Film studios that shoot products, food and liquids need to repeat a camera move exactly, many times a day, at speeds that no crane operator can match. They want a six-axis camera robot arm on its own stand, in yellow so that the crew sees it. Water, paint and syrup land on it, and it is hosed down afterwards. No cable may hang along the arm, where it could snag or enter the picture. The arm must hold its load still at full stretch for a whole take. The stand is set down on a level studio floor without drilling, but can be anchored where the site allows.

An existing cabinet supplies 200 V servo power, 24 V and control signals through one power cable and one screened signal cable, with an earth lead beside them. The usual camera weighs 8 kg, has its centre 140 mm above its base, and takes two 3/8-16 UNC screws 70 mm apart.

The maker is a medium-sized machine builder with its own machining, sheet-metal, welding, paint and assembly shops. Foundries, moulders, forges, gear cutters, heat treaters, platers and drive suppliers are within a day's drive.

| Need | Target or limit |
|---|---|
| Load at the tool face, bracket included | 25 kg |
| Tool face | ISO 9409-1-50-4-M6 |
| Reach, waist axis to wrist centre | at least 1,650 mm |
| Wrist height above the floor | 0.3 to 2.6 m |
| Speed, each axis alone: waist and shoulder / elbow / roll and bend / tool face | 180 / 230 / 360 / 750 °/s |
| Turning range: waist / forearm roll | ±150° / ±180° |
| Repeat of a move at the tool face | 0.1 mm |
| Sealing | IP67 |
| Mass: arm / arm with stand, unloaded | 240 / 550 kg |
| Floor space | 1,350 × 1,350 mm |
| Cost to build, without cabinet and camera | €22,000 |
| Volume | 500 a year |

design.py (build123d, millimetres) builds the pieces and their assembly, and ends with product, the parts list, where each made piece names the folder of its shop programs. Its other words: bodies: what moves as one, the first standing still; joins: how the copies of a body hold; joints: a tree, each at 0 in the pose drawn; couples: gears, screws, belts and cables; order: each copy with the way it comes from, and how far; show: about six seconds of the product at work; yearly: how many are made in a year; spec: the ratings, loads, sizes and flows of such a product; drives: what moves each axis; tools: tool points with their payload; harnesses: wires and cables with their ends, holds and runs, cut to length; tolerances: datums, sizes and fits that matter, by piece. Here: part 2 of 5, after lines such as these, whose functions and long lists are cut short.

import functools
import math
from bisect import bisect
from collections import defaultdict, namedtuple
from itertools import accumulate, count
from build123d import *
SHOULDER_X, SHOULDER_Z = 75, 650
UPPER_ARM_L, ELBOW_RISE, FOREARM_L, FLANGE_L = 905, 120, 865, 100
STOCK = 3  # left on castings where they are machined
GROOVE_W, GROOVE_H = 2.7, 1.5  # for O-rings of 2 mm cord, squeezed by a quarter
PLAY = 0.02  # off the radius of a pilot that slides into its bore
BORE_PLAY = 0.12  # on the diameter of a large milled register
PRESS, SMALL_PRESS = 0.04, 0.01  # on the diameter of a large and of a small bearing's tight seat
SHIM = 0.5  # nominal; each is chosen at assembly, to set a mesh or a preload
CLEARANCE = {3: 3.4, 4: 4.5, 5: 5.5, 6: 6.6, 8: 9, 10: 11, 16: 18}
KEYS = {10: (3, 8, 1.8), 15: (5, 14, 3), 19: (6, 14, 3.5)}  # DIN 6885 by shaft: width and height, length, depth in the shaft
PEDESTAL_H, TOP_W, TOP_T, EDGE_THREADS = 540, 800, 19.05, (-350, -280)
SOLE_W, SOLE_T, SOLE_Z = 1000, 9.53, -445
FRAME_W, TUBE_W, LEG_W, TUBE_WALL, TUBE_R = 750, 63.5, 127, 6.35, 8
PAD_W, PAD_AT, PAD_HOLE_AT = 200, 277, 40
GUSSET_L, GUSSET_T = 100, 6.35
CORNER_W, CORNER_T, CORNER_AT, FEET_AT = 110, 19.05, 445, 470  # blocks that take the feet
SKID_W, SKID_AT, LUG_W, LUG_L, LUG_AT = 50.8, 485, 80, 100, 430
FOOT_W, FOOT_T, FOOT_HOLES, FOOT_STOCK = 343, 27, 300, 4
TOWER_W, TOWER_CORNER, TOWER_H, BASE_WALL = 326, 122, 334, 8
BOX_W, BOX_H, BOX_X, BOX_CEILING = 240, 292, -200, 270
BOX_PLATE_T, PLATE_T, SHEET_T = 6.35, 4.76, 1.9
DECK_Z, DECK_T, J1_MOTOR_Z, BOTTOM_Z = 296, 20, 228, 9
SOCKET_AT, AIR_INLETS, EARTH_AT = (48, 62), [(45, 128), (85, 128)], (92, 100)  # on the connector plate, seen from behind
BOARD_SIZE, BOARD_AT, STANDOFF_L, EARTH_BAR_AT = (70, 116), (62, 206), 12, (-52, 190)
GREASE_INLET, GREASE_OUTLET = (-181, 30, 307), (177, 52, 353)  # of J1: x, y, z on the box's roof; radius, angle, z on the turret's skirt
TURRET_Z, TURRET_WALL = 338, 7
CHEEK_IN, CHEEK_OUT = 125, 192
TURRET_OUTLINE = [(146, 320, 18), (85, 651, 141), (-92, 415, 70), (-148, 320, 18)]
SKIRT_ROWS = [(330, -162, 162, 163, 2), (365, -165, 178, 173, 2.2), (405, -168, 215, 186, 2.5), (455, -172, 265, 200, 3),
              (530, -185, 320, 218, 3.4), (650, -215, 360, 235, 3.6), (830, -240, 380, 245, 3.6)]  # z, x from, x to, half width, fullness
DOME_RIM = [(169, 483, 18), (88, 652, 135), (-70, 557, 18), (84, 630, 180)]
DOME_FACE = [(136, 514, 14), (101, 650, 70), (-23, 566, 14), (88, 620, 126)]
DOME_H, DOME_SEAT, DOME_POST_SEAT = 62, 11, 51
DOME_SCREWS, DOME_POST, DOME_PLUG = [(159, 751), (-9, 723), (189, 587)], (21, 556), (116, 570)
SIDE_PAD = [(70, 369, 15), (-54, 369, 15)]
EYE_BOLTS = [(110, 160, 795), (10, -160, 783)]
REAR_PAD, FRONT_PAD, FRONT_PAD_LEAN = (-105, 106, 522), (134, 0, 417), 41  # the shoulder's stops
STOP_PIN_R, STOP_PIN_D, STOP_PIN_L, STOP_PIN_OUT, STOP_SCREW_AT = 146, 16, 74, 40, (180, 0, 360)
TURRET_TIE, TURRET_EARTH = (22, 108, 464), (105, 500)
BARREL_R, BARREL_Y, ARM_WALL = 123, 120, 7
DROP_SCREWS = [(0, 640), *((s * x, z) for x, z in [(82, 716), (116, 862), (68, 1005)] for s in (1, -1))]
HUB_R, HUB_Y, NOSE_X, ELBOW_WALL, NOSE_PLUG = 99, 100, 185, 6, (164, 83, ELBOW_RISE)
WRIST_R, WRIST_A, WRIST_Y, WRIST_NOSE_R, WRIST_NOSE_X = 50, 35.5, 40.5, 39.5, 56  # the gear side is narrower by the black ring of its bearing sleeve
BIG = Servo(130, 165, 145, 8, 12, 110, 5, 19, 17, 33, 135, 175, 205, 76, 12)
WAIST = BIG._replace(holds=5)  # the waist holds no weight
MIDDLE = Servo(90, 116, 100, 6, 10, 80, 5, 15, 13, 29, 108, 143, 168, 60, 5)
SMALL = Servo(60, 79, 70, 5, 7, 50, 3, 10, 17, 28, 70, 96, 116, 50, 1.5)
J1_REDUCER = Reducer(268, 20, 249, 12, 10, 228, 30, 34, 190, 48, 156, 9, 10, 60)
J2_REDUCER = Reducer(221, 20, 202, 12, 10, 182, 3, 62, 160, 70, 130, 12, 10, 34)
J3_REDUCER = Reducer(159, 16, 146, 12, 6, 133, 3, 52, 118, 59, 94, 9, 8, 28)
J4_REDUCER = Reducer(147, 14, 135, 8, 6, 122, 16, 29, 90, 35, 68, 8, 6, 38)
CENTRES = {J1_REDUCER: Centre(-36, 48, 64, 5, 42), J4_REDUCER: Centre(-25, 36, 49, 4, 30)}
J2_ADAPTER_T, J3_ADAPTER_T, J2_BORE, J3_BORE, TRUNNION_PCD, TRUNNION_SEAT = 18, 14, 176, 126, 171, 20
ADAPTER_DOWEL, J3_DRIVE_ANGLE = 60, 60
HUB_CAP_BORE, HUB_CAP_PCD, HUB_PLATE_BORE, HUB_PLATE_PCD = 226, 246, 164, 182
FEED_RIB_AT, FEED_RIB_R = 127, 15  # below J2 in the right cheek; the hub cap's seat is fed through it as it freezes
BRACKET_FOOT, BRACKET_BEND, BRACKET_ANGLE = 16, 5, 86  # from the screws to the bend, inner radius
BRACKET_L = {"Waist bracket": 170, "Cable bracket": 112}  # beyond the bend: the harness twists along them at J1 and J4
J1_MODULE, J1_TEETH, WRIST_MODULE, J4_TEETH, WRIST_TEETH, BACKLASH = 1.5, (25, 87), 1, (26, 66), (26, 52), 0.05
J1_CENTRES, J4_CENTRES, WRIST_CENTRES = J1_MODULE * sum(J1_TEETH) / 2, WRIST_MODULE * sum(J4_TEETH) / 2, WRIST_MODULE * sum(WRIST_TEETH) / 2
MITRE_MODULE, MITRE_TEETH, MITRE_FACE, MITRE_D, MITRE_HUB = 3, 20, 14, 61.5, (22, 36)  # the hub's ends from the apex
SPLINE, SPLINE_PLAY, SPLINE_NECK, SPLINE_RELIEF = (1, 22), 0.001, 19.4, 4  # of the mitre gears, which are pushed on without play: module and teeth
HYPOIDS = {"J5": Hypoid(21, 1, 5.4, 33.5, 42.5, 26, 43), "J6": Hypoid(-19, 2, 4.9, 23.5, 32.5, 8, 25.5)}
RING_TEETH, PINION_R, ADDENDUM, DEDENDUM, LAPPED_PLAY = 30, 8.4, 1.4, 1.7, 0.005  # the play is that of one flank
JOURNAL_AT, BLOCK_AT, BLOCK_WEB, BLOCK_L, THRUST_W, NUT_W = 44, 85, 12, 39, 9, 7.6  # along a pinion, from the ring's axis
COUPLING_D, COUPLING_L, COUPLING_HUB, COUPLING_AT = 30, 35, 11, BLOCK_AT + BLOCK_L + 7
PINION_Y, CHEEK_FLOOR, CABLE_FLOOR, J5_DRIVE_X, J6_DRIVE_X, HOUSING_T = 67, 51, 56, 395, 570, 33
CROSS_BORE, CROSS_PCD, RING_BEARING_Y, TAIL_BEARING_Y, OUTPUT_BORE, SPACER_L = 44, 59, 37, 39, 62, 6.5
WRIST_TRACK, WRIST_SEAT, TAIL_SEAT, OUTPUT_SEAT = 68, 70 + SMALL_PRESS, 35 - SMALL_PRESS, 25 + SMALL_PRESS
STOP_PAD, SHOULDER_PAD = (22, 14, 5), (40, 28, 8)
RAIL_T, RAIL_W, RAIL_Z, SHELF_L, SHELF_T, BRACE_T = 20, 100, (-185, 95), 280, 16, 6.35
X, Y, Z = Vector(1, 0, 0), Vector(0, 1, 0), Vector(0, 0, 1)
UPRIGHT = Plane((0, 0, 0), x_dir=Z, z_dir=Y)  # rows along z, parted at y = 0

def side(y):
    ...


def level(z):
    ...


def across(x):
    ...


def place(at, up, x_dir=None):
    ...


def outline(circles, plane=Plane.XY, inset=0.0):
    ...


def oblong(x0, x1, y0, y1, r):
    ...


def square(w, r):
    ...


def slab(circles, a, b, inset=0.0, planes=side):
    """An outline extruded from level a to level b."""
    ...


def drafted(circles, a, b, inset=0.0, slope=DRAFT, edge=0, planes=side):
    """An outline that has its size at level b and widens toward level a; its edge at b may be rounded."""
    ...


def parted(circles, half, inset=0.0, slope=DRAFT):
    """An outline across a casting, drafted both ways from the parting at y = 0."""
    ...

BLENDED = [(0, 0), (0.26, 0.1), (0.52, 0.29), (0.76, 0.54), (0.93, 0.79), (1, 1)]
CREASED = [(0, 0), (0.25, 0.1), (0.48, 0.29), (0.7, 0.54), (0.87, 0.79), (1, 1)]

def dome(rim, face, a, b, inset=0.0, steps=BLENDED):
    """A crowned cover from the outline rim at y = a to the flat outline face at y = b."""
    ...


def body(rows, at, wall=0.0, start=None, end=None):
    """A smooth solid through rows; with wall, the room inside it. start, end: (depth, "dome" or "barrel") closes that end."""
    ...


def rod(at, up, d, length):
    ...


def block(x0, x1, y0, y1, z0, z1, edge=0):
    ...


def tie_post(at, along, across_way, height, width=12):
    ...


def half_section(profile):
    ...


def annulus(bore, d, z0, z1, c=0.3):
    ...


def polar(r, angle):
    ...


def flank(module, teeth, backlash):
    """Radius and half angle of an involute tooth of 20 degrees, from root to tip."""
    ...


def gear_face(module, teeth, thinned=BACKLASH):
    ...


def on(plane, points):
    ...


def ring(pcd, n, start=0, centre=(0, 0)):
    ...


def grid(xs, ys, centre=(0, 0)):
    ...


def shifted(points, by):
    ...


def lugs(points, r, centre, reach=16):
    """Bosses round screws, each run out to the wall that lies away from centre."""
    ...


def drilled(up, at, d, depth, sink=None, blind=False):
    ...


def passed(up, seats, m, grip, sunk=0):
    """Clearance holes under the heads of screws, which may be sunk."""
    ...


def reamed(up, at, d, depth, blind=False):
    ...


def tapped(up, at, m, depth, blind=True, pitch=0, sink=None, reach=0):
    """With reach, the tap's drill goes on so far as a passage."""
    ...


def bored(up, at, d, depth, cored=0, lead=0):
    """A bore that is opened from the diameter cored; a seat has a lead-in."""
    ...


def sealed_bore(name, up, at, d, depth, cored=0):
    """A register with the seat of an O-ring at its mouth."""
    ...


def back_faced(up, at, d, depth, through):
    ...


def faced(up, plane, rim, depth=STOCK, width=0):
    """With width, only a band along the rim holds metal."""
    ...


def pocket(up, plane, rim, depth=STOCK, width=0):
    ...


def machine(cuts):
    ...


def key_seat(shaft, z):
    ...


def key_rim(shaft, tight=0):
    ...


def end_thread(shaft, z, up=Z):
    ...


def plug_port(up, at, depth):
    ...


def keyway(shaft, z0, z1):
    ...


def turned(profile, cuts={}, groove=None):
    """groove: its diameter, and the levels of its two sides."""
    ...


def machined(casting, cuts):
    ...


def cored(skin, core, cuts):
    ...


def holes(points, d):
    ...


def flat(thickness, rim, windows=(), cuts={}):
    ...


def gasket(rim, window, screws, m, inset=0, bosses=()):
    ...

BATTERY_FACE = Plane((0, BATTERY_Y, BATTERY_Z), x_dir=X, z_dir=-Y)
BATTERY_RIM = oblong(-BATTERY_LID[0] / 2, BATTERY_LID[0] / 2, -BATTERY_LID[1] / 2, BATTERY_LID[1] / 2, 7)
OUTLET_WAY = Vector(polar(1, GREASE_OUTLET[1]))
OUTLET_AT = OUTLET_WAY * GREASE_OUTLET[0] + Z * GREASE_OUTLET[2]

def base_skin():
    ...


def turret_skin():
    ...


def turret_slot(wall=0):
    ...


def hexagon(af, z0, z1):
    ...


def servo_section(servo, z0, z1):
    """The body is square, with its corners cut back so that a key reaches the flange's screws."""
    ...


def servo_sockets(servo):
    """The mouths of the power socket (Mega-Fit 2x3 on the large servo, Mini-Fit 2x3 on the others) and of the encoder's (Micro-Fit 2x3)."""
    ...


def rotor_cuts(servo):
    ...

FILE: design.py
def make_rotor(servo):
    r, journal, rotor = servo.shaft / 2 - 0.01, servo.shaft / 2 + 2, servo.w / 4
    return turned([(0, servo.end), (r, servo.end, 0.5), (r, servo.shoulder), (journal, servo.shoulder), (journal, -18.1), (rotor, -18.1), (rotor, 10.1 - servo.stator),
                   (journal, 10.1 - servo.stator), (journal, -servo.brake - 5), (0, -servo.brake - 5)], rotor_cuts(servo))


def make_brake(servo):
    (x, _, z), (w, h, depth) = servo_sockets(servo)[0], (9.4, 6.7, 11.2) if servo in (BIG, WAIST) else (7.1, 5, 9.2)
    with BuildPart() as brake:
        add([servo_section(servo, -servo.brake, -servo.stator), block(0, x, -w - 2, w + 2, z - h - 2, z + h + 2)])
        add([block(x - depth, x, -w, w, z - h, z + h), rod((0, 0, 0), -Z, servo.shaft + 4.4, servo.brake)], mode=Mode.SUBTRACT)
    return brake.part


def make_encoder(servo):
    x, _, z = servo_sockets(servo)[1]
    with BuildPart() as encoder:
        revolve(half_section([(0, -servo.brake), (servo.cap / 2, -servo.brake), (servo.cap / 2, -servo.length, 2), (0, -servo.length)]), Axis.Z)
        add(block(0, x, -7, 7, z - 5.5, z + 5.5))
        add([block(x - 6.2, x, -5.2, 5.2, z - 3.7, z + 3.7), rod((0, 0, 0), -Z, servo.shaft + 4.4, servo.brake + 6)], mode=Mode.SUBTRACT)
    return encoder.part


# Cycloidal reducers: the seat of the case's flange is z = 0, and the carrier looks up

GEAR_CASE_SCREWS = {J1_REDUCER: (6, [polar(105, a) for a in (0, 45, 90, 130, -130, -90, -45)]), J4_REDUCER: (5, [polar(55, a) for a in (45, 130, -130, -45)])}
GREASE_WAYS = {J1_REDUCER: polar(75, GREASE_OUTLET[1]), J2_REDUCER: (0, -38), J3_REDUCER: (0, -24)}


def o_rings(unit):
    """Bores of the 2 mm O-rings in the underside of the case and in the face of the carrier; screws that lead outdoors lie outside them."""
    return unit.carrier + 4 if unit is J4_REDUCER else unit.body - 8, unit.carrier - 8 if unit is J1_REDUCER else unit.out_pcd - 20


def case_cuts(unit):
    cuts = {"screws": passed(Z, on(level(unit.t), ring(unit.pcd, unit.n, 15)), unit.m, unit.t)}
    if unit not in CENTRES:
        return {**cuts, "adapter screws": passed(Z, on(level(unit.t), ring(unit.pcd, 3)), 5, unit.t)}
    m, points = GEAR_CASE_SCREWS[unit]
    return {**cuts, "gear case": tapped(-Z, on(level(-unit.below), points), m, 2 * m + 2)}


def carrier_cuts(unit):
    points = ring(unit.out_pcd, unit.out_n)
    cuts = {"grease way": drilled(Z, on(level(unit.face), [GREASE_WAYS[unit]]), 8, unit.face + unit.below)} if unit in GREASE_WAYS else {}
    if unit is J1_REDUCER:
        return {**cuts, "screws": passed(-Z, on(level(15 - unit.below), points), unit.out_m, unit.face + unit.below - 15, 11)}
    return {**cuts, "screws": tapped(Z, on(level(unit.face), points), unit.out_m, 2 * unit.out_m)}


def make_reducer_case(unit):
    r, body, groove = unit.carrier / 2 + PLAY, unit.body / 2 - PLAY, o_rings(unit)[0] / 2 - 0.3
    return turned([(r, -unit.below), (groove, -unit.below), (groove, GROOVE_H - unit.below), (groove + GROOVE_W, GROOVE_H - unit.below), (groove + GROOVE_W, -unit.below),
                   (body, -unit.below, 0.5), (body, 0), (unit.od / 2, 0, 0.5), (unit.od / 2, unit.t, 0.5), (body, unit.t), (body, unit.top, 1), (r, unit.top),
                   (r, 24), (r + 4, 20), (r + 4, 12), (r, 8)], case_cuts(unit))


def make_reducer_carrier(unit):
    r, bore, groove = unit.carrier / 2 - PLAY, unit.bore / 2, o_rings(unit)[1] / 2 - 0.3
    return turned([(bore, 4 - unit.below), (r, 4 - unit.below), (r, 8), (r + 4, 12), (r + 4, 20), (r, 24), (r, unit.face, 0.5), (groove + GROOVE_W, unit.face),
                   (groove + GROOVE_W, unit.face - GROOVE_H), (groove, unit.face - GROOVE_H), (groove, unit.face), (bore, unit.face),
                   (bore, 30.1), (bore + 3.1, 30.1), (bore + 3.1, 19.9), (bore, 19.9)], carrier_cuts(unit))


def input_cuts(unit):
    centre = CENTRES.get(unit)
    return {"screws": tapped(-Z, on(level(centre.seat), ring(centre.pcd, 6)), centre.m, 9, False)} if centre else {}


def make_reducer_input(unit, servo=None):
    r = unit.bore / 2 - 0.1
    gear = [(r, 20), (r + 3, 20), (r + 3, 30), (r, 30), (r, 34)]
    if not servo:
        seat, spigot, pcd, _, bore = CENTRES[unit]
        return turned([*gear, (bore / 2, 34), (bore / 2, seat - 4), (spigot / 2 - PLAY, seat - 4, 0.5), (spigot / 2 - PLAY, seat), (pcd / 2 + 6, seat),
                       (pcd / 2 + 6, seat + 9), (r, seat + 9)], input_cuts(unit))
    with BuildPart() as sleeve:
        revolve(half_section([*gear, (0, 34), (0, 17), (servo.shaft / 2, 17), (servo.shaft / 2, -0.5, 0.5), (r, -0.5)]), Axis.Z)
        add(keyway(servo.shaft, -1, 17), mode=Mode.SUBTRACT)
    return sleeve.part


# Hypoid sets and the mitre pair, which a gear maker cuts to these sizes, hardens, laps and sells in pairs

RING_ROOT = PINION_Y - PINION_R - DEDENDUM + 0.05
RING_BACK = RING_BEARING_Y + 15  # the outer face of the bearing in the J5 ring
RING_SCREWS = [polar(CROSS_PCD / 2, 180 + 23 * (k - 5.5)) for k in range(12)]  # none lies over the output's bore
J5_RING_CUTS = {"screws": passed(Z, on(level(WRIST_A + 11), RING_SCREWS), 4, 11, RING_BACK - WRIST_A - 11)}
STEM_END, TAIL_SHIM = -TAIL_BEARING_Y - 11.25, TAIL_BEARING_Y + 0.75 - MITRE_HUB[1]
J6_RING_CUTS = end_thread(15, STEM_END, -Z)
NUT_AT, PINION_KEY_AT, NECK_FILLET = BLOCK_AT + BLOCK_WEB + THRUST_W, COUPLING_AT + COUPLING_HUB / 2, 2.5


def thread_half_width(pair, r):
    return pair.pitch / 4 - (r - PINION_R) * math.tan(math.radians(20))


def hypoid_gap(pair, r, depth):
    """The angles between which the pinion's thread sweeps the ring, at radius r and at a depth under the pinion's axis."""
    arm, hand, angles = pair.pitch * RING_TEETH / math.tau, math.copysign(1, pair.offset), []
    chord = math.sqrt((PINION_R + DEDENDUM + 0.1) ** 2 - depth ** 2)
    for s in (chord * k / 30 for k in range(-30, 31)):
        aside = abs(pair.offset) + s
        if aside < r and (along := math.sqrt(r * r - aside ** 2)) > pair.toe / 2:
            crest = pair.starts * pair.pitch * math.atan2(s, depth) / math.tau
            half = thread_half_width(pair, math.hypot(s, depth)) + LAPPED_PLAY
            angles += [hand * math.degrees(math.atan2(aside, along) + (along - crest - w) / arm) for w in (-half, half)]
    return min(angles), max(angles)


def hypoid_ring(pair, profile, cuts):
    radii, sections = [pair.inner + 0.4 + (pair.outer - pair.inner - 0.8) * k / 4 for k in range(5)], []
    for depth in (PINION_R + DEDENDUM, PINION_R, PINION_R - ADDENDUM):
        gaps = [hypoid_gap(pair, r, depth) for r in radii]
        a, b = ([Vector(*polar(r, 180 + gap[k] + step), PINION_Y - depth) for r, gap in zip(radii, gaps)] for k, step in ((1, 0), (0, 360 / RING_TEETH)))
        sections.append(Wire([Edge.make_spline(a), Edge.make_line(a[-1], b[-1]), Edge.make_spline(b[::-1]), Edge.make_line(b[0], a[0])]))
    with BuildPart() as gear:
        add(turned(profile, cuts))
        with PolarLocations(0, RING_TEETH):
            add(Solid.make_loft(sections))
    return gear.part


def hypoid_thread(pair):
    radii = [PINION_R - DEDENDUM + (ADDENDUM + DEDENDUM) * k / 6 for k in range(7)]
    edges, twist = [], math.copysign(360 / pair.pitch / pair.starts, pair.offset)
    for k in range(pair.starts):
        at = lambda r, shift: Vector(*polar(r, twist * pair.toe + abs(twist) * (k * pair.pitch + shift)), pair.toe)
        rise, fall = ([at(r, s * thread_half_width(pair, r)) for r in radii] for s in (-1, 1))
        edges += [Edge.make_spline(rise), Edge.make_three_point_arc(rise[-1], at(radii[-1], 0), fall[-1]), Edge.make_spline(fall[::-1]),
                  Edge.make_three_point_arc(fall[0], at(radii[0], pair.pitch / 2), at(radii[0], pair.pitch - thread_half_width(pair, radii[0])))]
    return Solid.extrude_linear_with_rotation(Face(Wire(edges)), Z * pair.toe, Z * (pair.heel - pair.toe), twist * (pair.heel - pair.toe))


def make_hypoid_pinion(joint):
    """Its neck passes over the J5 ring's teeth, and runs into the journal in a fillet."""
    pair, key = HYPOIDS[joint], Plane(Rot(0, 0, -PINION_ANGLES[joint]) * key_seat(10, PINION_KEY_AT).location)
    root, tip, shoulder, end = PINION_R - DEDENDUM - 0.1, PINION_R + ADDENDUM + 0.1, BLOCK_AT - THRUST_W - SHIM, COUPLING_AT + COUPLING_HUB
    neck = root + 0.05
    shaft = half_section([(0, pair.heel - 1), (neck, pair.heel - 1), (neck, JOURNAL_AT + 1), (10, JOURNAL_AT + 1, 0.5), (10, shoulder, 0.3), (6, shoulder),
                          (6, NUT_AT + NUT_W + 1, 0.5), (4.99, NUT_AT + NUT_W + 1), (4.99, end, 0.8), (0, end)]).face()
    with BuildPart() as pinion:
        add(hypoid_thread(pair))
        revolve(half_section([(0, pair.toe + 0.2), (root, pair.toe + 0.2), (tip, pair.toe + 4), (tip, pair.heel - 4), (root, pair.heel - 0.2), (0, pair.heel - 0.2)]),
                Axis.Z, mode=Mode.INTERSECT)
        revolve(shaft.fillet_2d(NECK_FILLET, shaft.vertices().sort_by_distance((neck, 0, JOURNAL_AT + 1))[:1]), Axis.Z)
        machine({"keyway": pocket(key.z_dir, key, key_rim(10, 0.02), KEYS[10][2])})
    return pinion.part


def spline_gaps(z0, z1):
    """What the hob or the shaper takes from a shaft of 24 mm."""
    return Pos(0, 0, z0) * Solid.extrude(Face(Wire.make_circle(13), [gear_face(*SPLINE, SPLINE_PLAY).outer_wire()]), Z * (z1 - z0))


def wrist_journal(face, floor):
    """Part of a profile, from the wrist's face outward: a lead-in, the seal's track, and a step up to the bearing's tight seat."""
    track, seat = WRIST_TRACK / 2, WRIST_SEAT / 2
    return [(track - 1.3, face), (track, face + 2.4), (track, floor - 9.5), (seat, floor - 7.5), (seat, floor + SHIM)]


def make_j5_ring():
    pair, spigot, seat, shoulder = HYPOIDS["J5"], CROSS_BORE / 2 - PLAY, (47 - SMALL_PRESS) / 2, CHEEK_FLOOR + SHIM
    return hypoid_ring(pair, [(20, WRIST_A - 4), (spigot, WRIST_A - 4, 0.5), (spigot, WRIST_A), *wrist_journal(WRIST_A, CHEEK_FLOOR), (38, shoulder), (38, RING_BACK),
                              (pair.outer, RING_BACK, 0.3), (pair.outer, RING_ROOT), (pair.inner + 0.1, RING_ROOT), (pair.inner + 0.1, RING_BACK), (seat, RING_BACK, 0.3),
                              (seat, RING_BEARING_Y), (20, RING_BEARING_Y)], J5_RING_CUTS)


def make_j6_ring():
    """Its stem crosses the wrist, and carries a mitre gear between two taper roller bearings. The spline is shaped into a relief before the gear's shoulder."""
    pair, seat, shoulder, (front, back) = HYPOIDS["J6"], (25 + SMALL_PRESS) / 2, RING_BACK + SHIM, MITRE_HUB
    with BuildPart() as gear:
        add(hypoid_ring(pair, [(0, STEM_END), (7.5, STEM_END, 0.5), (7.5, 0.5 - back), (11.95, 0.5 - back), (11.95, -front - SPLINE_RELIEF),
                               (SPLINE_NECK / 2, -front - SPLINE_RELIEF, 0.5), (SPLINE_NECK / 2, -front, 0.3), (12.4, -front), (12.4, RING_BEARING_Y - 1),
                               (seat, RING_BEARING_Y), (seat, shoulder), (17.5, shoulder), (17.5, shoulder + 0.5), (pair.outer, shoulder + 0.5, 0.3),
                               (pair.outer, RING_ROOT), (0, RING_ROOT)], J6_RING_CUTS))
        add(spline_gaps(-back, -front - 1), mode=Mode.SUBTRACT)
    return gear.part


def make_mitre_gear():
    """The cones' apex is the origin; each tooth has the flanks of the spur gear on the back cone."""
    r, (front, rear) = MITRE_MODULE * MITRE_TEETH / 2, MITRE_HUB
    back = Plane((0, 0, 2 * r), x_dir=(1, 0, -1), z_dir=(1, 0, 1))
    half = flank(MITRE_MODULE, MITRE_TEETH * math.sqrt(2), 2 * LAPPED_PLAY)
    rise, fall = (on(back, [polar(d, s * a) for d, a in half]) for s in (-1, 1))
    foot = back.from_local_coords((half[0][0] - 0.5, 0))
    heel = Wire([Edge.make_line(foot, rise[0]), Edge.make_spline(rise), Edge.make_line(rise[-1], fall[-1]), Edge.make_spline(fall[::-1]), Edge.make_line(fall[0], foot)])
    root, toe = on(back, [(half[0][0] + 0.1, 0)])[0] * 1.005, 1 - MITRE_FACE / (r * math.sqrt(2))
    lip = root * (toe - 0.01)
    with BuildPart() as gear:
        revolve(half_section([(10.1, front), (15, front), (15, lip.Z), (lip.X, lip.Z), (root.X, root.Z), (17, root.Z), (17, rear, 0.5), (10.1, rear)]), Axis.Z)
        with PolarLocations(0, MITRE_TEETH):
            add(Solid.make_loft([heel.scale(toe, about=(0, 0, 0)), heel], ruled=True))
        add(rod((0, 0, 0), Z, MITRE_D, rear), mode=Mode.INTERSECT)
        extrude(gear_face(*SPLINE, -SPLINE_PLAY), rear, dir=Z, mode=Mode.SUBTRACT)
    return gear.part


# Connectors, fittings and cells

# Heavy-duty housing, size 16B: holes 103 x 32, cut-out 86 x 35
SOCKET_RIM, SOCKET_WINDOW, SOCKET_SCREWS = oblong(-56.5, 56.5, -21.5, 21.5, 4), oblong(-43, 43, -17.5, 17.5, 2.5), grid((-51.5, 51.5), (-16, 16))
GLAND_AT, EARTH_WAYS, EARTH_PITCH, EARTH_BAR_SCREWS = 18, 9, 6.5, grid((-36, 36), [0])
CELL_D, CELL_L, CELL_PITCH = 26.2, 50, 27.5  # IEC LR14
CELLS, HOLDER_SCREWS = grid([0], [CELL_PITCH * (k - 1.5) for k in range(4)]), grid([0], (-63, 63))


def make_socket_housing():
    with BuildPart() as housing:
        add(flat(4, SOCKET_RIM, holes(SOCKET_SCREWS, 4.5)))
        add(slab(oblong(-46.5, 46.5, -21.5, 21.5, 4), 4, 29, planes=level))
        for s in (1, -1):  # locking levers
            add([block(s * 38 - 4, s * 38 + 4, y - 1, y + 1, 14, 42) for y in (-22.6, 22.6)])
            add([rod((s * 38, -25, 18), Y, 6, 50), block(s * 52 - 3, s * 52 + 3, -23.6, 23.6, 36, 42)])
            add([block(s * 46 - 8, s * 46 + 8, y - 1, y + 1, 36, 42) for y in (-22.6, 22.6)])
        add(slab(oblong(-42, 42, -17, 17, 2), 0, 29, planes=level), mode=Mode.SUBTRACT)
        add([rod((x, y, 4), Z, 8, 40) for x, y in SOCKET_SCREWS], mode=Mode.SUBTRACT)
        add([block(s * 56.5 - 1.5, s * 56.5 + 1.5, -23.6, 23.6, 36, 42) for s in (1, -1)])
    return housing.part


def make_socket_gasket():
    return gasket(SOCKET_RIM, SOCKET_WINDOW, SOCKET_SCREWS, 4)


def make_socket_insert():
    return flat(32, oblong(-42, 42, -17, 17, 2))


def make_hood():
    with BuildPart() as hood:
        add(slab(oblong(-46.5, 46.5, -21.5, 21.5, 4), 0, 24, planes=level))
        loft([Face(outline(oblong(-w, w, -21.5, 21.5, 4), level(z))) for w, z in ((46.5, 24), (36, 76))], ruled=True)
        with Locations((-GLAND_AT, 0), (GLAND_AT, 0)):
            add([hexagon(30, 76, 84), rod((0, 0, 84), Z, 28, 16)])  # cable glands M25
    return hood.part


def make_earth_bar():
    with BuildPart() as bar:
        add(flat(9, oblong(-41, 41, -4.5, 4.5, 0.5), holes(EARTH_BAR_SCREWS, CLEARANCE[4])))
        with GridLocations(EARTH_PITCH, 0, EARTH_WAYS, 1):
            add(rod((0, 0, 9), Z, 5.5, 4))  # the clamping screws are drawn in one with the bar
            add(rod((0, -5, 5), Y, 4.4, 10), mode=Mode.SUBTRACT)
    return bar.part


def make_air_fitting():
    with BuildPart() as fitting:
        add([hexagon(17, 0, 7), rod((0, 0, -18), Z, 12, 44), rod((0, 0, 7), Z, 15, 14)])
        add([rod((0, 0, -18), Z, 2.5, 44), rod((0, 0, 14), Z, 6, 12)], mode=Mode.SUBTRACT)
    return fitting.part


def make_tool_socket():
    with BuildPart() as socket:
        add([hexagon(19, 0, 4), rod((0, 0, 0), -Z, 16, 15), rod((0, 0, 4), Z, 14, 9)])
        revolve(half_section(annulus(8, 12, 4, 14)), Axis.Z, mode=Mode.SUBTRACT)
    return socket.part


def make_cell_holder():
    """The cradles reach past the cells' middle and snap over them."""
    with BuildPart() as holder:
        add(flat(2, oblong(-6, 6, -68, 68, 3), holes(HOLDER_SCREWS, 3.4)))
        add(slab(oblong(-29, 29, -57, 57, 2), 0, 19, planes=level))
        add([rod((-CELL_L / 2, y, 15), X, CELL_D + 0.3, CELL_L) for _, y in CELLS], mode=Mode.SUBTRACT)
    return holder.part


def make_cell():
    return turned([(0, 0), (CELL_D / 2, 0, 0.6), (CELL_D / 2, CELL_L - 1.5, 0.6), (3.7, CELL_L - 1.5), (3.7, CELL_L), (0, CELL_L)])


# The camera, in the frame of the tool flange

CAMERA_Z, LENS_MOUNT = RAIL_Z[1] + SHELF_T, place((255, 0, 262), X)
CAMERA_SCREW = (9.525, 25.4 / 16, 25.4)  # ISO 1222, 3/8-16 UNC: diameter, pitch, length
CAMERA_CUTS = {"screws": tapped(-Z, on(level(CAMERA_Z), grid((130, 200), [0])), CAMERA_SCREW[0], 12, pitch=CAMERA_SCREW[1])}


def make_camera():
    with BuildPart() as camera:
        add([block(40, 275, -38, 38, CAMERA_Z, 132, 2), block(100, 250, -55, 55, 130, 182, 5), block(95, 255, -62, 62, 180, 320, 10)])  # slide, bridge plate, body
        add([block(54, 97, -52, 52, 186, 304, 4), block(100, 245, -40, 40, 318, 332, 3)])  # transmitter, top plate
        add([*(block(x, x + 20, -11, 11, 330, 380, 3) for x in (150, 222)), block(130, 270, -14, 14, 372, 398, 8)])  # handle
        for x in (102, 137):
            add([rod((x, -50, 300), Z, 7, 156), rod((x, -50, 455), Z, 30, 14)])  # aerials
        add([block(120, 200, 61, 63, 215, 262), *(block(120, 230, -63, -60, z, z + 5) for z in range(205, 300, 12))], mode=Mode.SUBTRACT)  # display, vents
        add([rod((0, y, 165), X, 15, 400) for y in (-30, 30)], mode=Mode.SUBTRACT)
        for part in (LENS_MOUNT * make_lens(), make_camera_battery(), make_viewfinder()):  # their mounts
            add(part, mode=Mode.SUBTRACT)
        machine(CAMERA_CUTS)
    return camera.part


def make_lens():
    return turned([(0, -6), (30, -6), (30, -3), (27, -3), (27, 0), (36, 0), (36, 18), (42, 18, 1), (42, 44, 1), (40, 44),
                   (40, 54), (43, 54, 1), (43, 78, 1), (40, 78), (40, 88), (44, 92), (44, 110), (39, 110), (34, 100), (0, 104)])


def make_lens_rod():
    """A 15 mm rod, with a stop collar on each side of the bridge plate."""
    collars = [corner for z in (72, 230) for corner in ((7.5, z), (11, z, 0.5), (11, z + 8, 0.5), (7.5, z + 8))]
    return turned([(0, 0), (7.5, 0, 1), *collars, (7.5, 360, 1), (0, 360)])


def make_camera_battery():
    with BuildPart() as battery:
        add(block(-28, 54, -46, 46, 178, 297, 7))
        add([block(54, 57, -12, 12, 220, 255), block(57, 60, -18, 18, 220, 255)])  # its shoe
    return battery.part


def make_viewfinder():
    with BuildPart() as finder:
        add([block(224, 240, 0, 10, 378, 392), rod((232, 10, 385), Y, 10, 114), block(175, 250, 108, 160, 350, 402, 8), rod((138, 134, 376), X, 44, 40)])
        add([rod((218, 150, 366), Y, 12, 24), Pos(213, 176, 328) * Rot(0, 20, 0) * block(-38, 38, -9, 9, -52, 52, 4)])  # fold-out monitor
        add(rod((138, 134, 376), X, 32, 10), mode=Mode.SUBTRACT)
    return finder.part


# ---------------------------------------------------------------- pedestal, in the frame of the base

BASE_BOLTS = grid(*[(-FOOT_HOLES / 2, FOOT_HOLES / 2)] * 2)
SOLE_HOLES = [(s * x, t * y) for x, y in ((300, 460), (460, 300)) for s in (1, -1) for t in (1, -1)]
LEG_X, LEG_Y, LEG_L = (FRAME_W - TUBE_W) / 2, (FRAME_W - LEG_W) / 2, -SOLE_Z - TOP_T
LEGS = grid((-LEG_X, 0, LEG_X), (-LEG_Y, LEG_Y))
Tube = namedtuple("Tube", "w h wall length")
LEG = Tube(TUBE_W, LEG_W, TUBE_WALL, LEG_L)
SIDE_RAIL = Tube(TUBE_W, TUBE_W, TUBE_WALL, LEG_X - TUBE_W)
CROSS_RAIL = Tube(TUBE_W, TUBE_W, TUBE_WALL, FRAME_W - 2 * LEG_W)
SKID = Tube(SKID_W, SKID_W, PLATE_T, 2 * CORNER_AT - CORNER_W)
CORNER_CUTS = {"foot": tapped(Z, [Vector(FEET_AT - CORNER_AT, FEET_AT - CORNER_AT, CORNER_T)], 16, CORNER_T, False)}
TOP_CUTS = {"edge threads": tapped(Y, on(side(TOP_W / 2), grid(EDGE_THREADS, [TOP_T / 2])), 8, 16)}
PAD_CUTS = {"threads": tapped(Z, on(level(TOP_T), [(PAD_HOLE_AT, -PAD_HOLE_AT), (-PAD_HOLE_AT, PAD_HOLE_AT)]), 16, TOP_T, False)}


def vent(tube):
    return {"vent": drilled(-Y, [Vector(0, -tube.h / 2, 40)], 4, tube.wall)}


def make_tube(tube):
    with BuildPart() as piece:
        with BuildSketch():
            RectangleRounded(tube.w, tube.h, TUBE_R)
            RectangleRounded(tube.w - 2 * tube.wall, tube.h - 2 * tube.wall, TUBE_R - tube.wall, mode=Mode.SUBTRACT)
        extrude(amount=tube.length)
        machine(vent(tube))
    return piece.part


def make_top_plate():
    # The bottom plate and the J1 servo come out through its window
    return flat(TOP_T, square(TOP_W, 5), [square(334, 127), *holes(BASE_BOLTS, CLEARANCE[16])], TOP_CUTS)


SOLE_CUTS = {"holes": passed(Z, on(level(SOLE_T), SOLE_HOLES), 16, SOLE_T)}


def make_sole_plate():
    return machined(flat(SOLE_T, square(SOLE_W, 5)), SOLE_CUTS)


def make_top_pad():
    return flat(TOP_T, square(PAD_W, 3), cuts=PAD_CUTS)


def make_corner_block():
    return flat(CORNER_T, square(CORNER_W, 3), cuts=CORNER_CUTS)


def make_anchor_lug():
    return flat(SOLE_T, oblong(0, LUG_L, -LUG_W / 2, LUG_W / 2, 3), holes([(LUG_L / 2, 0)], 22))


def make_gusset():
    with BuildPart() as gusset:
        with BuildSketch():
            Polygon((8, 0), (GUSSET_L, 0), (GUSSET_L, 10), (10, GUSSET_L), (0, GUSSET_L), (0, 8), align=None)
        extrude(amount=GUSSET_T)
    return gusset.part


# ---------------------------------------------------------------- base and J1

BOX_FACE = Plane((BOX_X, 0, 0), x_dir=-Y, z_dir=-X)
BOX_RIM, BOX_WINDOW = oblong(-BOX_W / 2, BOX_W / 2, 1, BOX_H, 4), oblong(-104, 104, 22, BOX_CEILING, 10)
BOX_SCREWS = [*grid((-112, 112), (9, 101, 192, 284)), *grid([0], (9, 284))]
BOTTOM_RIM, BOTTOM_WINDOW = square(330, 125), square(304, 112)
BOTTOM_SCREWS = [*ring(317, 4), *(p for k, (x, y, r) in enumerate(BOTTOM_RIM) for p in ring(2 * r - 13, 16, 180 + 90 * k, (x, y))[:5])]
BATTERY_WINDOW, BATTERY_SCREWS = oblong(-32, 32, -70, 70, 5), grid((-39, 39), (-77, 0, 77))
WELL_R, J1_LUG = 156, (-160, -137.5, -15, 15, DECK_Z - 2, DECK_Z + 14)  # the well round the reducer, and the waist's stop in it
# With the waist at zero the stop pin drops into a pit in the tower's front, and comes out behind a cover
PIT_X, PIT_W, PIT_Z, PIT_WALL = 136, 48, 258, 7
PIT_FACE = Plane((TOWER_W / 2, 0, TOWER_H), x_dir=Y, z_dir=(1, 0, 0.02))
PIT_COVER, PIT_SCREWS = oblong(-40, 40, PIT_Z + 4 - TOWER_H, -4, 4), grid((-32, 32), [-48])
BASE_CUTS = {
    "foot": faced(-Z, level(0), oblong(-225, 186, -186, 186, 42), FOOT_STOCK),
    "bottom recess": pocket(-Z, level(BOTTOM_Z), square(332, 126), BOTTOM_Z, 15),
    "bottom screws": tapped(-Z, on(level(BOTTOM_Z), BOTTOM_SCREWS), 5, 9.5),
    "bolts": passed(-Z, on(level(0), BASE_BOLTS), 16, FOOT_T - 2),
    **{f"bolt seat {k + 1}": back_faced(-Z, (x, y, FOOT_T - 2), 125, 4, 0) for k, (x, y) in enumerate(ring(504, 4, 45))},
    "reducer seat": bored(Z, (0, 0, DECK_Z + STOCK), J1_REDUCER.od + 4, STOCK, J1_REDUCER.body - 2 * STOCK),
    **sealed_bore("reducer", Z, (0, 0, DECK_Z), J1_REDUCER.body + BORE_PLAY, DECK_T, J1_REDUCER.body - 2 * STOCK),
    "reducer screws": tapped(Z, on(level(DECK_Z), ring(J1_REDUCER.pcd, J1_REDUCER.n, 15)), 10, DECK_T, False),
    "box face": faced(-X, BOX_FACE, oblong(-142, 142, -18, 310, 42), 10, 62),
    "box screws": tapped(-X, on(BOX_FACE, BOX_SCREWS), 5, 12),
    "grease inlet": plug_port(Z, [GREASE_INLET], GREASE_INLET[2] - BOX_CEILING),
    "battery face": faced(-Y, BATTERY_FACE, oblong(-70, 70, -90, 90, 10), 6),
    "battery screws": tapped(-Y, on(BATTERY_FACE, BATTERY_SCREWS), 5, 12),
    "pit screws": tapped(PIT_FACE.z_dir, on(PIT_FACE, PIT_SCREWS), 5, 13.5),
    "drain": drilled(-Y, [Vector(0, -TOWER_W / 2 - 1, DECK_Z + 2.5)], 10, 12, blind=True)}


@functools.cache
def base_core():
    # The room for the J1 servo, and the well of its reducer
    pit = oblong(PIT_X, TOWER_W / 2 + 20, -PIT_W / 2, PIT_W / 2, 8)
    with BuildPart() as core:
        add(drafted(square(TOWER_W + 2, TOWER_CORNER), FOOT_T, DECK_Z - DECK_T, BASE_WALL, 0.02, 6, level))
        add(BATTERY_FACE * slab(BATTERY_RIM, -20, 0, planes=level), mode=Mode.SUBTRACT)
        add(slab(pit, PIT_Z - PIT_WALL, DECK_Z, -PIT_WALL, level), mode=Mode.SUBTRACT)
        add([slab(BOX_WINDOW, -240, -100, planes=across), BATTERY_FACE * slab(BATTERY_WINDOW, -30, 20, planes=level)])
        add(slab(BOTTOM_WINDOW, -30, FOOT_T + 1, planes=level))
        with BuildPart(mode=Mode.PRIVATE) as well:
            revolve(half_section([(0, 270), (J1_REDUCER.body / 2 - STOCK, 270), (J1_REDUCER.body / 2 - STOCK, DECK_Z + STOCK), (132, DECK_Z + STOCK), (137, DECK_Z - 2),
                                  (WELL_R, DECK_Z - 2, 2), (WELL_R, 360), (0, 360)]), Axis.Z)
            add(block(*J1_LUG), mode=Mode.SUBTRACT)
            add(slab([(-20, DECK_Z - 9, 3), (20, DECK_Z - 9, 3), (10, DECK_Z + 1, 3), (-10, DECK_Z + 1, 3)], *J1_LUG[:2], planes=across), mode=Mode.SUBTRACT)  # its root
        add([well.part, slab(pit, PIT_Z, 360, planes=level)])
    return core.part


def make_base():
    return machined(base_skin() - base_core(), BASE_CUTS)


BOARD_HOLES = grid((5 - BOARD_SIZE[0] / 2, BOARD_SIZE[0] / 2 - 5), (5 - BOARD_SIZE[1] / 2, BOARD_SIZE[1] / 2 - 5))
OUTER_FACE = level(BOX_PLATE_T)
CONNECTOR_PLATE_CUTS = {
    "screws": passed(Z, on(OUTER_FACE, BOX_SCREWS), 5, BOX_PLATE_T),
    "socket screws": tapped(Z, on(OUTER_FACE, shifted(SOCKET_SCREWS, SOCKET_AT)), 4, BOX_PLATE_T, False),
    "air inlets": tapped(Z, on(OUTER_FACE, AIR_INLETS), 12, BOX_PLATE_T, False, 1),
    "earth": tapped(Z, on(OUTER_FACE, [EARTH_AT]), 5, BOX_PLATE_T, False),
    "earth bar": tapped(-Z, on(level(0), shifted(EARTH_BAR_SCREWS, EARTH_BAR_AT)), 4, BOX_PLATE_T, False),
    "standoffs": drilled(Z, on(OUTER_FACE, shifted(BOARD_HOLES, BOARD_AT)), 4.2, BOX_PLATE_T)}


def make_connector_plate():
    return flat(BOX_PLATE_T, BOX_RIM, [shifted(SOCKET_WINDOW, SOCKET_AT)], CONNECTOR_PLATE_CUTS)


def make_box_gasket():
    return gasket(BOX_RIM, BOX_WINDOW, BOX_SCREWS, 5)


BATTERY_LID_CUTS = {"holder screws": tapped(-Z, on(level(0), HOLDER_SCREWS), 3, PLATE_T, False)}


def make_battery_lid():
    return flat(PLATE_T, BATTERY_RIM, holes(BATTERY_SCREWS, CLEARANCE[5]), BATTERY_LID_CUTS)


def make_battery_gasket():
    return gasket(BATTERY_RIM, BATTERY_WINDOW, BATTERY_SCREWS, 5)


def make_bottom_plate():
    return flat(PLATE_T, BOTTOM_RIM, holes(BOTTOM_SCREWS, 5.5))


def make_bottom_gasket():
    return gasket(BOTTOM_RIM, BOTTOM_WINDOW, BOTTOM_SCREWS, 5)


def make_encoder_board():
    w, h = BOARD_SIZE
    return flat(1.6, oblong(-w / 2, w / 2, -h / 2, h / 2, 3), holes(BOARD_HOLES, 3.2))


J1_MOTOR_SCREWS = ring(BIG.pcd, 4, 45, (-J1_CENTRES, 0))
GEAR_CASE_RIM = [(0, 0, 120), *((x, y, 12) for x, y in J1_MOTOR_SCREWS[1:3])]
GEAR_CASE_FLOOR, GEAR_CASE_SEAT, GEAR_CASE_H = 14, DECK_Z - J1_REDUCER.below - J1_MOTOR_Z, 42
BRACKET_SCREWS = grid([46], (-8, 8))
GEAR_CASE_CUTS = {
    "reducer register": bored(Z, (0, 0, GEAR_CASE_H), J1_REDUCER.body + BORE_PLAY, GEAR_CASE_H - GEAR_CASE_SEAT, 140, 0.5),
    "gear room": pocket(Z, level(GEAR_CASE_FLOOR), [(0, 0, 72), (-J1_CENTRES, 0, 23)], GEAR_CASE_H - GEAR_CASE_FLOOR),
    "seal seat": bored(Z, (0, 0, GEAR_CASE_FLOOR), 52, 7, lead=0.5),
    "tube hole": bored(Z, (0, 0, GEAR_CASE_FLOOR - 7), 42, 7),
    **sealed_bore("motor", -Z, (-J1_CENTRES, 0, 0), BIG.spigot, BIG.nose + 1),
    "pinion hole": bored(-Z, (-J1_CENTRES, 0, BIG.nose + 1), 43, GEAR_CASE_FLOOR - BIG.nose - 1),
    "screws": passed(-Z, on(level(0), GEAR_CASE_SCREWS[J1_REDUCER][1]), 6, GEAR_CASE_SEAT),
    "grease inlet": tapped(-Z, [Vector(10, 58, 0)], 10, GEAR_CASE_FLOOR, False, 1),
    "inner motor screws": tapped(-Z, on(level(0), J1_MOTOR_SCREWS[::3]), 8, GEAR_CASE_FLOOR, False),
    "outer motor screws": tapped(-Z, on(level(0), J1_MOTOR_SCREWS[1:3]), 8, 16),
    "bracket screws": tapped(-Z, on(level(0), BRACKET_SCREWS), 5, 9.5)}


def make_gear_case():
    return flat(GEAR_CASE_H, GEAR_CASE_RIM, cuts=GEAR_CASE_CUTS)


Gear = namedtuple("Gear", "module teeth width bore boss")  # the boss bears on a bearing's inner ring
J1_PINION = Gear(J1_MODULE, J1_TEETH[0], 17, BIG.shaft, 0)
CENTRE_GEAR = Gear(J1_MODULE, J1_TEETH[1], 14, CENTRES[J1_REDUCER].spigot, 0)
J4_GEAR = Gear(WRIST_MODULE, J4_TEETH[1], 10, CENTRES[J4_REDUCER].spigot, 0)
WRIST_PINION = Gear(WRIST_MODULE, WRIST_TEETH[0], 11.5, SMALL.shaft, 0)
WRIST_WHEEL = Gear(WRIST_MODULE, WRIST_TEETH[1], 9.5, 10, 1)

CENTRE_GEAR_CUTS = {gear: {"screws": passed(-Z, on(level(centre.m + 0.5), ring(centre.pcd, 6)), centre.m, gear.width - centre.m - 0.5, centre.m + 0.5)}
                    for gear, centre in zip((CENTRE_GEAR, J4_GEAR), CENTRES.values())}


def gear_blank(gear):
    tip, boss = gear.module * (gear.teeth / 2 + 1), [(6.75, -gear.boss), (6.75, 0)] if gear.boss else []
    return [(gear.bore / 2, -gear.boss, 0.3), *boss, (tip, 0, 0.4), (tip, gear.width, 0.4), (gear.bore / 2, gear.width, 0.3)]


def make_gear(gear):
    with BuildPart() as piece:
        revolve(half_section(gear_blank(gear)), Axis.Z)
        extrude(gear_face(gear.module, gear.teeth), 20, both=True, mode=Mode.INTERSECT)
        if gear in CENTRE_GEAR_CUTS:
            machine(CENTRE_GEAR_CUTS[gear])
        else:
            add(keyway(gear.bore, -gear.boss, gear.width), mode=Mode.SUBTRACT)
    return piece.part


CARRIER_Z, TURRET_FLOOR, TUBE_TRACK = DECK_Z + J1_REDUCER.face, 18, 39.9
CABLE_TUBE = [(17.46, -112, 1), (18.8, -112), (TUBE_TRACK / 2, -109), (TUBE_TRACK / 2, -94), (20, -94), (20, -3), (22, -3), (22, 0), (20.04, 0),
              (20.04, TURRET_FLOOR, 0.8), (17.46, TURRET_FLOOR, 1.2)]


def make_cable_tube():
    return turned(CABLE_TUBE)


def bracket_blank(length):
    """A strip with two screws at its origin, and a neck for a cable tie near its end."""
    with BuildPart() as blank:
        add(flat(PLATE_T, oblong(-9, length, -17, 17, 3), holes(grid([0], (-8, 8)), 5.5)))
        add([slab(oblong(length - 23, length - 13, y - 10, y + 10, 3), 0, PLATE_T, planes=level) for y in (-17, 17)], mode=Mode.SUBTRACT)
    return blank.part


def make_bracket(name):
    hinge = Axis((BRACKET_FOOT, 0, PLATE_T + BRACKET_BEND), -Y)
    tab, foot = bracket_blank(BRACKET_FOOT + BRACKET_L[name]).split(across(BRACKET_FOOT), Keep.BOTH)
    with BuildPart() as bracket:
        add(foot)
        revolve(bracket.faces().sort_by(Axis.X)[-1], hinge, BRACKET_ANGLE)
        add(tab.rotate(hinge, BRACKET_ANGLE))
    return bracket.part


# The waist's stop pin meets the lug 28 below the turret. It takes an overrun by bending, at the drive's peak torque, and is then renewed.
# It slides into its bore, where a set screw in its groove keeps it.
STOP_PIN = [(0, 0), (STOP_PIN_D / 2 - PLAY, 0, 1), (STOP_PIN_D / 2 - PLAY, STOP_PIN_L, 1), (0, STOP_PIN_L)]
STOP_PIN_GROOVE = (STOP_PIN_D - 2, *(STOP_SCREW_AT[2] - TURRET_Z + STOP_PIN_OUT + half for half in (-3.2, 3.2)))


def make_stop_pin():
    return turned(STOP_PIN, groove=STOP_PIN_GROOVE)


def make_stop_cover():
    """The slit under it drains the well."""
    return flat(SHEET_T, PIT_COVER, holes(PIT_SCREWS, CLEARANCE[5]))


def make_stop_pad(size=STOP_PAD):
    return flat(size[2], oblong(-size[0] / 2, size[0] / 2, -size[1] / 2, size[1] / 2, 2))


def make_shoulder_pad():
    return make_stop_pad(SHOULDER_PAD)


# ---------------------------------------------------------------- turret and J2

J2_AT, TURRET_SEAT = (SHOULDER_X, SHOULDER_Z), BARREL_Y + TRUNNION_SEAT
DOME_LUGS = [*lugs(DOME_SCREWS, 10, J2_AT), [(*DOME_POST, 10), (-22, 502, 3)]]
SHOULDER_PADS = [*(place((REAR_PAD[0], s * REAR_PAD[1], REAR_PAD[2]), Z, X) for s in (1, -1)), Pos(FRONT_PAD) * Rot(0, FRONT_PAD_LEAN, 90)]


def trunnion_cuts(centre, y):
    x, z = centre
    return {"trunnion seat": bored(Y, (x, y + STOCK, z), 190, STOCK, 150), **sealed_bore("trunnion", Y, (x, y, z), 156, 15, 150),
            "trunnion screws": tapped(Y, on(side(y), ring(TRUNNION_PCD, 6, 0, centre)), 6, 10)}


CHEEK_AREA = [(150, 375, 45), (85, 651, 155), (-100, 530, 45), (-100, 375, 45)]
TURRET_CUTS = {
    "underside": faced(-Z, level(TURRET_Z), [(-8, 0, 190)], 6.5),
    "carrier register": bored(-Z, (0, 0, TURRET_Z), J1_REDUCER.carrier + BORE_PLAY, CARRIER_Z - TURRET_Z, 30, 1),
    "tube bore": bored(-Z, (0, 0, CARRIER_Z), 40, TURRET_FLOOR, 30, 0.5),
    "carrier screws": tapped(-Z, on(level(CARRIER_Z), ring(J1_REDUCER.out_pcd, J1_REDUCER.out_n)), 10, TURRET_FLOOR, False),
    "stop pin": reamed(-Z, [Vector(STOP_PIN_R, 0, TURRET_Z)], STOP_PIN_D, STOP_PIN_L - STOP_PIN_OUT, True),
    "stop pin screw": tapped(X, [Vector(STOP_SCREW_AT)], 6, STOP_SCREW_AT[0] - STOP_PIN_R - 5, False),
    "grease way": drilled(-Z, on(level(CARRIER_Z), [GREASE_WAYS[J1_REDUCER]]), 6, GREASE_OUTLET[2] - CARRIER_Z - 1.5),
    "grease outlet": tapped(OUTLET_WAY, [OUTLET_AT], 10, 10, pitch=1, reach=105.5),
    "left cheek": faced(Y, side(CHEEK_OUT), CHEEK_AREA, 5),
    **trunnion_cuts(J2_AT, TURRET_SEAT),
    "earth seat": pocket(Y, side(TURRET_SEAT), shifted(square(22, 8.5), TURRET_EARTH)),
    "earth": tapped(Y, on(side(TURRET_SEAT), [TURRET_EARTH]), 5, 8),
    "cover screws": tapped(Y, on(side(CHEEK_OUT), DOME_SCREWS), 6, 15),
    "post screw": tapped(Y, on(side(CHEEK_OUT), [DOME_POST]), 6, 15),
    "left pad threads": tapped(Y, on(side(CHEEK_OUT), SIDE_PAD), 12, 18),
    "right cheek": faced(-Y, side(-CHEEK_OUT), CHEEK_AREA, 5),
    "cap bore": bored(-Y, (SHOULDER_X, -CHEEK_OUT, SHOULDER_Z), HUB_CAP_BORE, 10, HUB_CAP_BORE - 2 * STOCK, 0.5),
    "cap screws": tapped(-Y, on(side(-CHEEK_OUT), ring(HUB_CAP_PCD, 12, 15, J2_AT)), 8, 15),
    "right pad threads": tapped(-Y, on(side(-CHEEK_OUT), SIDE_PAD), 12, 18),
    **{name: tapped(Z, [Vector(at)], 10, 20, sink=(28, 4)) for name, at in zip(("left eye bolt", "right eye bolt"), EYE_BOLTS)}}


def rear_pad_seats(wall=0):
    """With wall: the rooms inside them, which are open to the turret's hollow"""
    x, y, z = REAR_PAD
    rim = [(x - 22 + wall, z - 70, 6), (x + 40 - wall, z - 50, 6), (x + 20 - wall, z - 6 - wall, 6), (x - 20 + wall, z - 6 - wall, 6)]
    return [slab(rim, s * (y - 17 + wall), s * (CHEEK_IN + 1 + wall)) for s in (1, -1)]


@functools.cache
def turret_gap():
    """The core between the cheeks, which leaves the seats of the three stop pads."""
    with BuildPart() as core:
        add(turret_slot())
        add(rear_pad_seats(), mode=Mode.SUBTRACT)
        add(SHOULDER_PADS[2] * drafted(oblong(-23, 23, -17, 17, 4), -10, 0, slope=0.5, planes=level), mode=Mode.SUBTRACT)
    return core.part


@functools.cache
def turret_core():
    # Walls, bosses and the cable's way up the left cheek
    with BuildPart() as core:
        add(parted(TURRET_OUTLINE, CHEEK_OUT - TURRET_WALL, TURRET_WALL))
        add(body(SKIRT_ROWS, UPRIGHT, TURRET_WALL), mode=Mode.INTERSECT)
        split(bisect_by=level(TURRET_Z + 8))
        add(slab(DOME_RIM, CHEEK_OUT - 30, CHEEK_OUT + 30, 12))
        bosses = [turret_slot(TURRET_WALL) - rear_pad_seats(TURRET_WALL), drafted([(0, 0, 94)], TURRET_Z, CARRIER_Z + TURRET_FLOOR, slope=0.6, planes=level),
                  slab([(STOP_PIN_R, 0, 20), (195, 0, 20)], TURRET_Z, TURRET_Z + 44, planes=level),
                  slab([(*GREASE_WAYS[J1_REDUCER], 10), (OUTLET_AT.X, OUTLET_AT.Y, 10)], TURRET_Z, CARRIER_Z + TURRET_FLOOR, planes=level),
                  slab([(*J2_AT, 93)], CHEEK_IN, TURRET_SEAT + STOCK), slab([(*J2_AT, 121)], -CHEEK_IN, -CHEEK_OUT), slab([(*J2_AT, 133)], 22 - CHEEK_OUT, -CHEEK_OUT),
                  slab([(J2_AT[0], J2_AT[1] - FEED_RIB_AT, FEED_RIB_R)], -CHEEK_IN, -CHEEK_OUT),
                  slab([(*TURRET_EARTH, 8)], CHEEK_IN, TURRET_SEAT + STOCK), tie_post(TURRET_TIE, -Y, X, 24),
                  *(slab(lug, CHEEK_IN, CHEEK_OUT + STOCK) for lug in DOME_LUGS),
                  *(rod((x, s * 158, z), Y * s, 26, 40) for x, z, _ in SIDE_PAD for s in (1, -1)), *(rod(at, -Z, 24, 30) for at in EYE_BOLTS)]
        for boss in bosses:
            add(boss, mode=Mode.SUBTRACT)
        add([slab([(*J2_AT, 75)], CHEEK_IN, CHEEK_OUT), rod((0, 0, TURRET_Z - 30), Z, 30, 60)])
    return core.part


def cap_bore_core():
    return slab([(*J2_AT, HUB_CAP_BORE / 2 + 1.5)], -CHEEK_IN, 9 - CHEEK_OUT) + slab([(*J2_AT, HUB_CAP_BORE / 2 - STOCK)], -CHEEK_IN, -CHEEK_OUT - 30)


def make_turret():
    return machined(turret_skin() - turret_gap() - turret_core() - cap_bore_core(), TURRET_CUTS)


# The covers have their joint face at y = 0.
DOME_CUTS = {
    "joint face": faced(-Y, side(0), [(x, z, r + 24) for x, z, r in DOME_RIM]),
    "screws": passed(Y, on(side(DOME_SEAT), DOME_SCREWS), 6, DOME_SEAT, 40),
    "post screw": passed(Y, on(side(DOME_POST_SEAT), [DOME_POST]), 6, DOME_POST_SEAT, DOME_H - DOME_POST_SEAT),
    "plug": plug_port(Y, on(side(DOME_H - 3), [DOME_PLUG]), 10)}


def crowned_cover(rim, face, height, width, bosses, plug, flank_steps=BLENDED):
    """Its skin and its core."""
    with BuildPart() as room:
        add(dome(rim, face, -STOCK, height - 5, width, flank_steps))
        for boss in bosses:
            add(drafted(boss, height, -STOCK - 1), mode=Mode.SUBTRACT)
        add(drafted([(*plug, 11)], height, height - 13, slope=0.2), mode=Mode.SUBTRACT)
    return dome(rim, face, -STOCK, height, 0, flank_steps), room.part


def turret_cover_casting():
    return crowned_cover(DOME_RIM, DOME_FACE, DOME_H, 10, DOME_LUGS, DOME_PLUG, CREASED)


def make_turret_cover():
    return cored(*turret_cover_casting(), DOME_CUTS)


def make_turret_gasket():
    return gasket(DOME_RIM, DOME_RIM, [*DOME_SCREWS, DOME_POST], 6, 12, DOME_LUGS)


def adapter(unit, servo, t, bore):
    """Between a servo and its reducer; it is screwed to both on the bench; its lip centres them in the link, and a dowel clocks them."""
    r, lip, hole = servo.spigot / 2, (bore - BORE_PLAY) / 2, servo.shaft / 2 + 10
    profile = [(hole, servo.nose + 1 - t), (r, servo.nose + 1 - t), (r, GROOVE_H - t, 0.5), (r + GROOVE_W, GROOVE_H - t), (r + GROOVE_W, -t),
               (bore / 2 - 4, -t), (bore / 2 - 4, -t - 7), (lip, -t - 7, 0.8), (lip, -t),
               (unit.od / 2, -t, 0.5), (unit.od / 2, 0, 0.5), (unit.body / 2, 0, 0.5), (unit.body / 2, -unit.below - 0.1), (hole, -unit.below - 0.1)]
    return profile, {"screws": passed(-Z, on(level(-t), ring(unit.pcd, unit.n, 15)), unit.m, t),
                     "reducer screws": tapped(Z, on(level(0), ring(unit.pcd, 3)), 5, t, False),
                     "dowel": reamed(-Z, on(level(-t), [polar(unit.pcd / 2, ADAPTER_DOWEL)]), 6.03, t),
                     "motor screws": tapped(-Z, on(level(-t), ring(servo.pcd, 4, 45)), servo.m, t - unit.below - 0.1, False)}


J2_ADAPTER, J2_ADAPTER_CUTS = adapter(J2_REDUCER, BIG, J2_ADAPTER_T, J2_BORE)
J3_ADAPTER, J3_ADAPTER_CUTS = adapter(J3_REDUCER, MIDDLE, J3_ADAPTER_T, J3_BORE)
HUB_CAP = [(0, 16), (80, 16), (80, 11, 0.5), (94, 11), (94, -4, 1), ((HUB_CAP_BORE - BORE_PLAY) / 2, -4, 0.8), ((HUB_CAP_BORE - BORE_PLAY) / 2, 0), (133, 0, 0.5), (133, 12, 1),
           (113, 12), (113, 20), (86, 36), (0, 36)]
HUB_CAP_CUTS = {"rim screws": passed(Z, on(level(12), ring(HUB_CAP_PCD, 12, 15)), 8, 12),
                "carrier screws": passed(Z, on(level(25.5), ring(J2_REDUCER.out_pcd, J2_REDUCER.out_n)), 10, 9.5, 10.5),
                "grease ports": plug_port(Z, on(level(30), [(0, 0), GREASE_WAYS[J2_REDUCER]]), 14)}
# The reducer's bearings alone locate a link: the trunnion slides in its bearing's inner ring (g6), and floats there
TRUNNION_D = 149.96
TRUNNION = [(68, -47, 3), (TRUNNION_D / 2 - 2, -47), (TRUNNION_D / 2, -43), (TRUNNION_D / 2, -15), (78 - BORE_PLAY / 2, -15, 0.5), (78 - BORE_PLAY / 2, 0),
            (92, 0, 0.5), (92, 8, 0.5), (68, 8, 3)]
TRUNNION_CUTS = {"screws": passed(Z, on(level(8), ring(TRUNNION_PCD, 6)), 6, 8)}


def make_j2_adapter():
    return turned(J2_ADAPTER, J2_ADAPTER_CUTS)


def make_j3_adapter():
    return turned(J3_ADAPTER, J3_ADAPTER_CUTS)


def make_hub_cap():
    return turned(HUB_CAP, HUB_CAP_CUTS)


def make_trunnion():
    return turned(TRUNNION, TRUNNION_CUTS)


# ---------------------------------------------------------------- upper arm and J3

J3_AT, ARM_SEAT = (0, UPPER_ARM_L), HUB_Y + TRUNNION_SEAT
DROP_NOTCHES = [*lugs(DROP_SCREWS[:3], 7, (0, 720)), *lugs(DROP_SCREWS[3:], 7, J3_AT)]
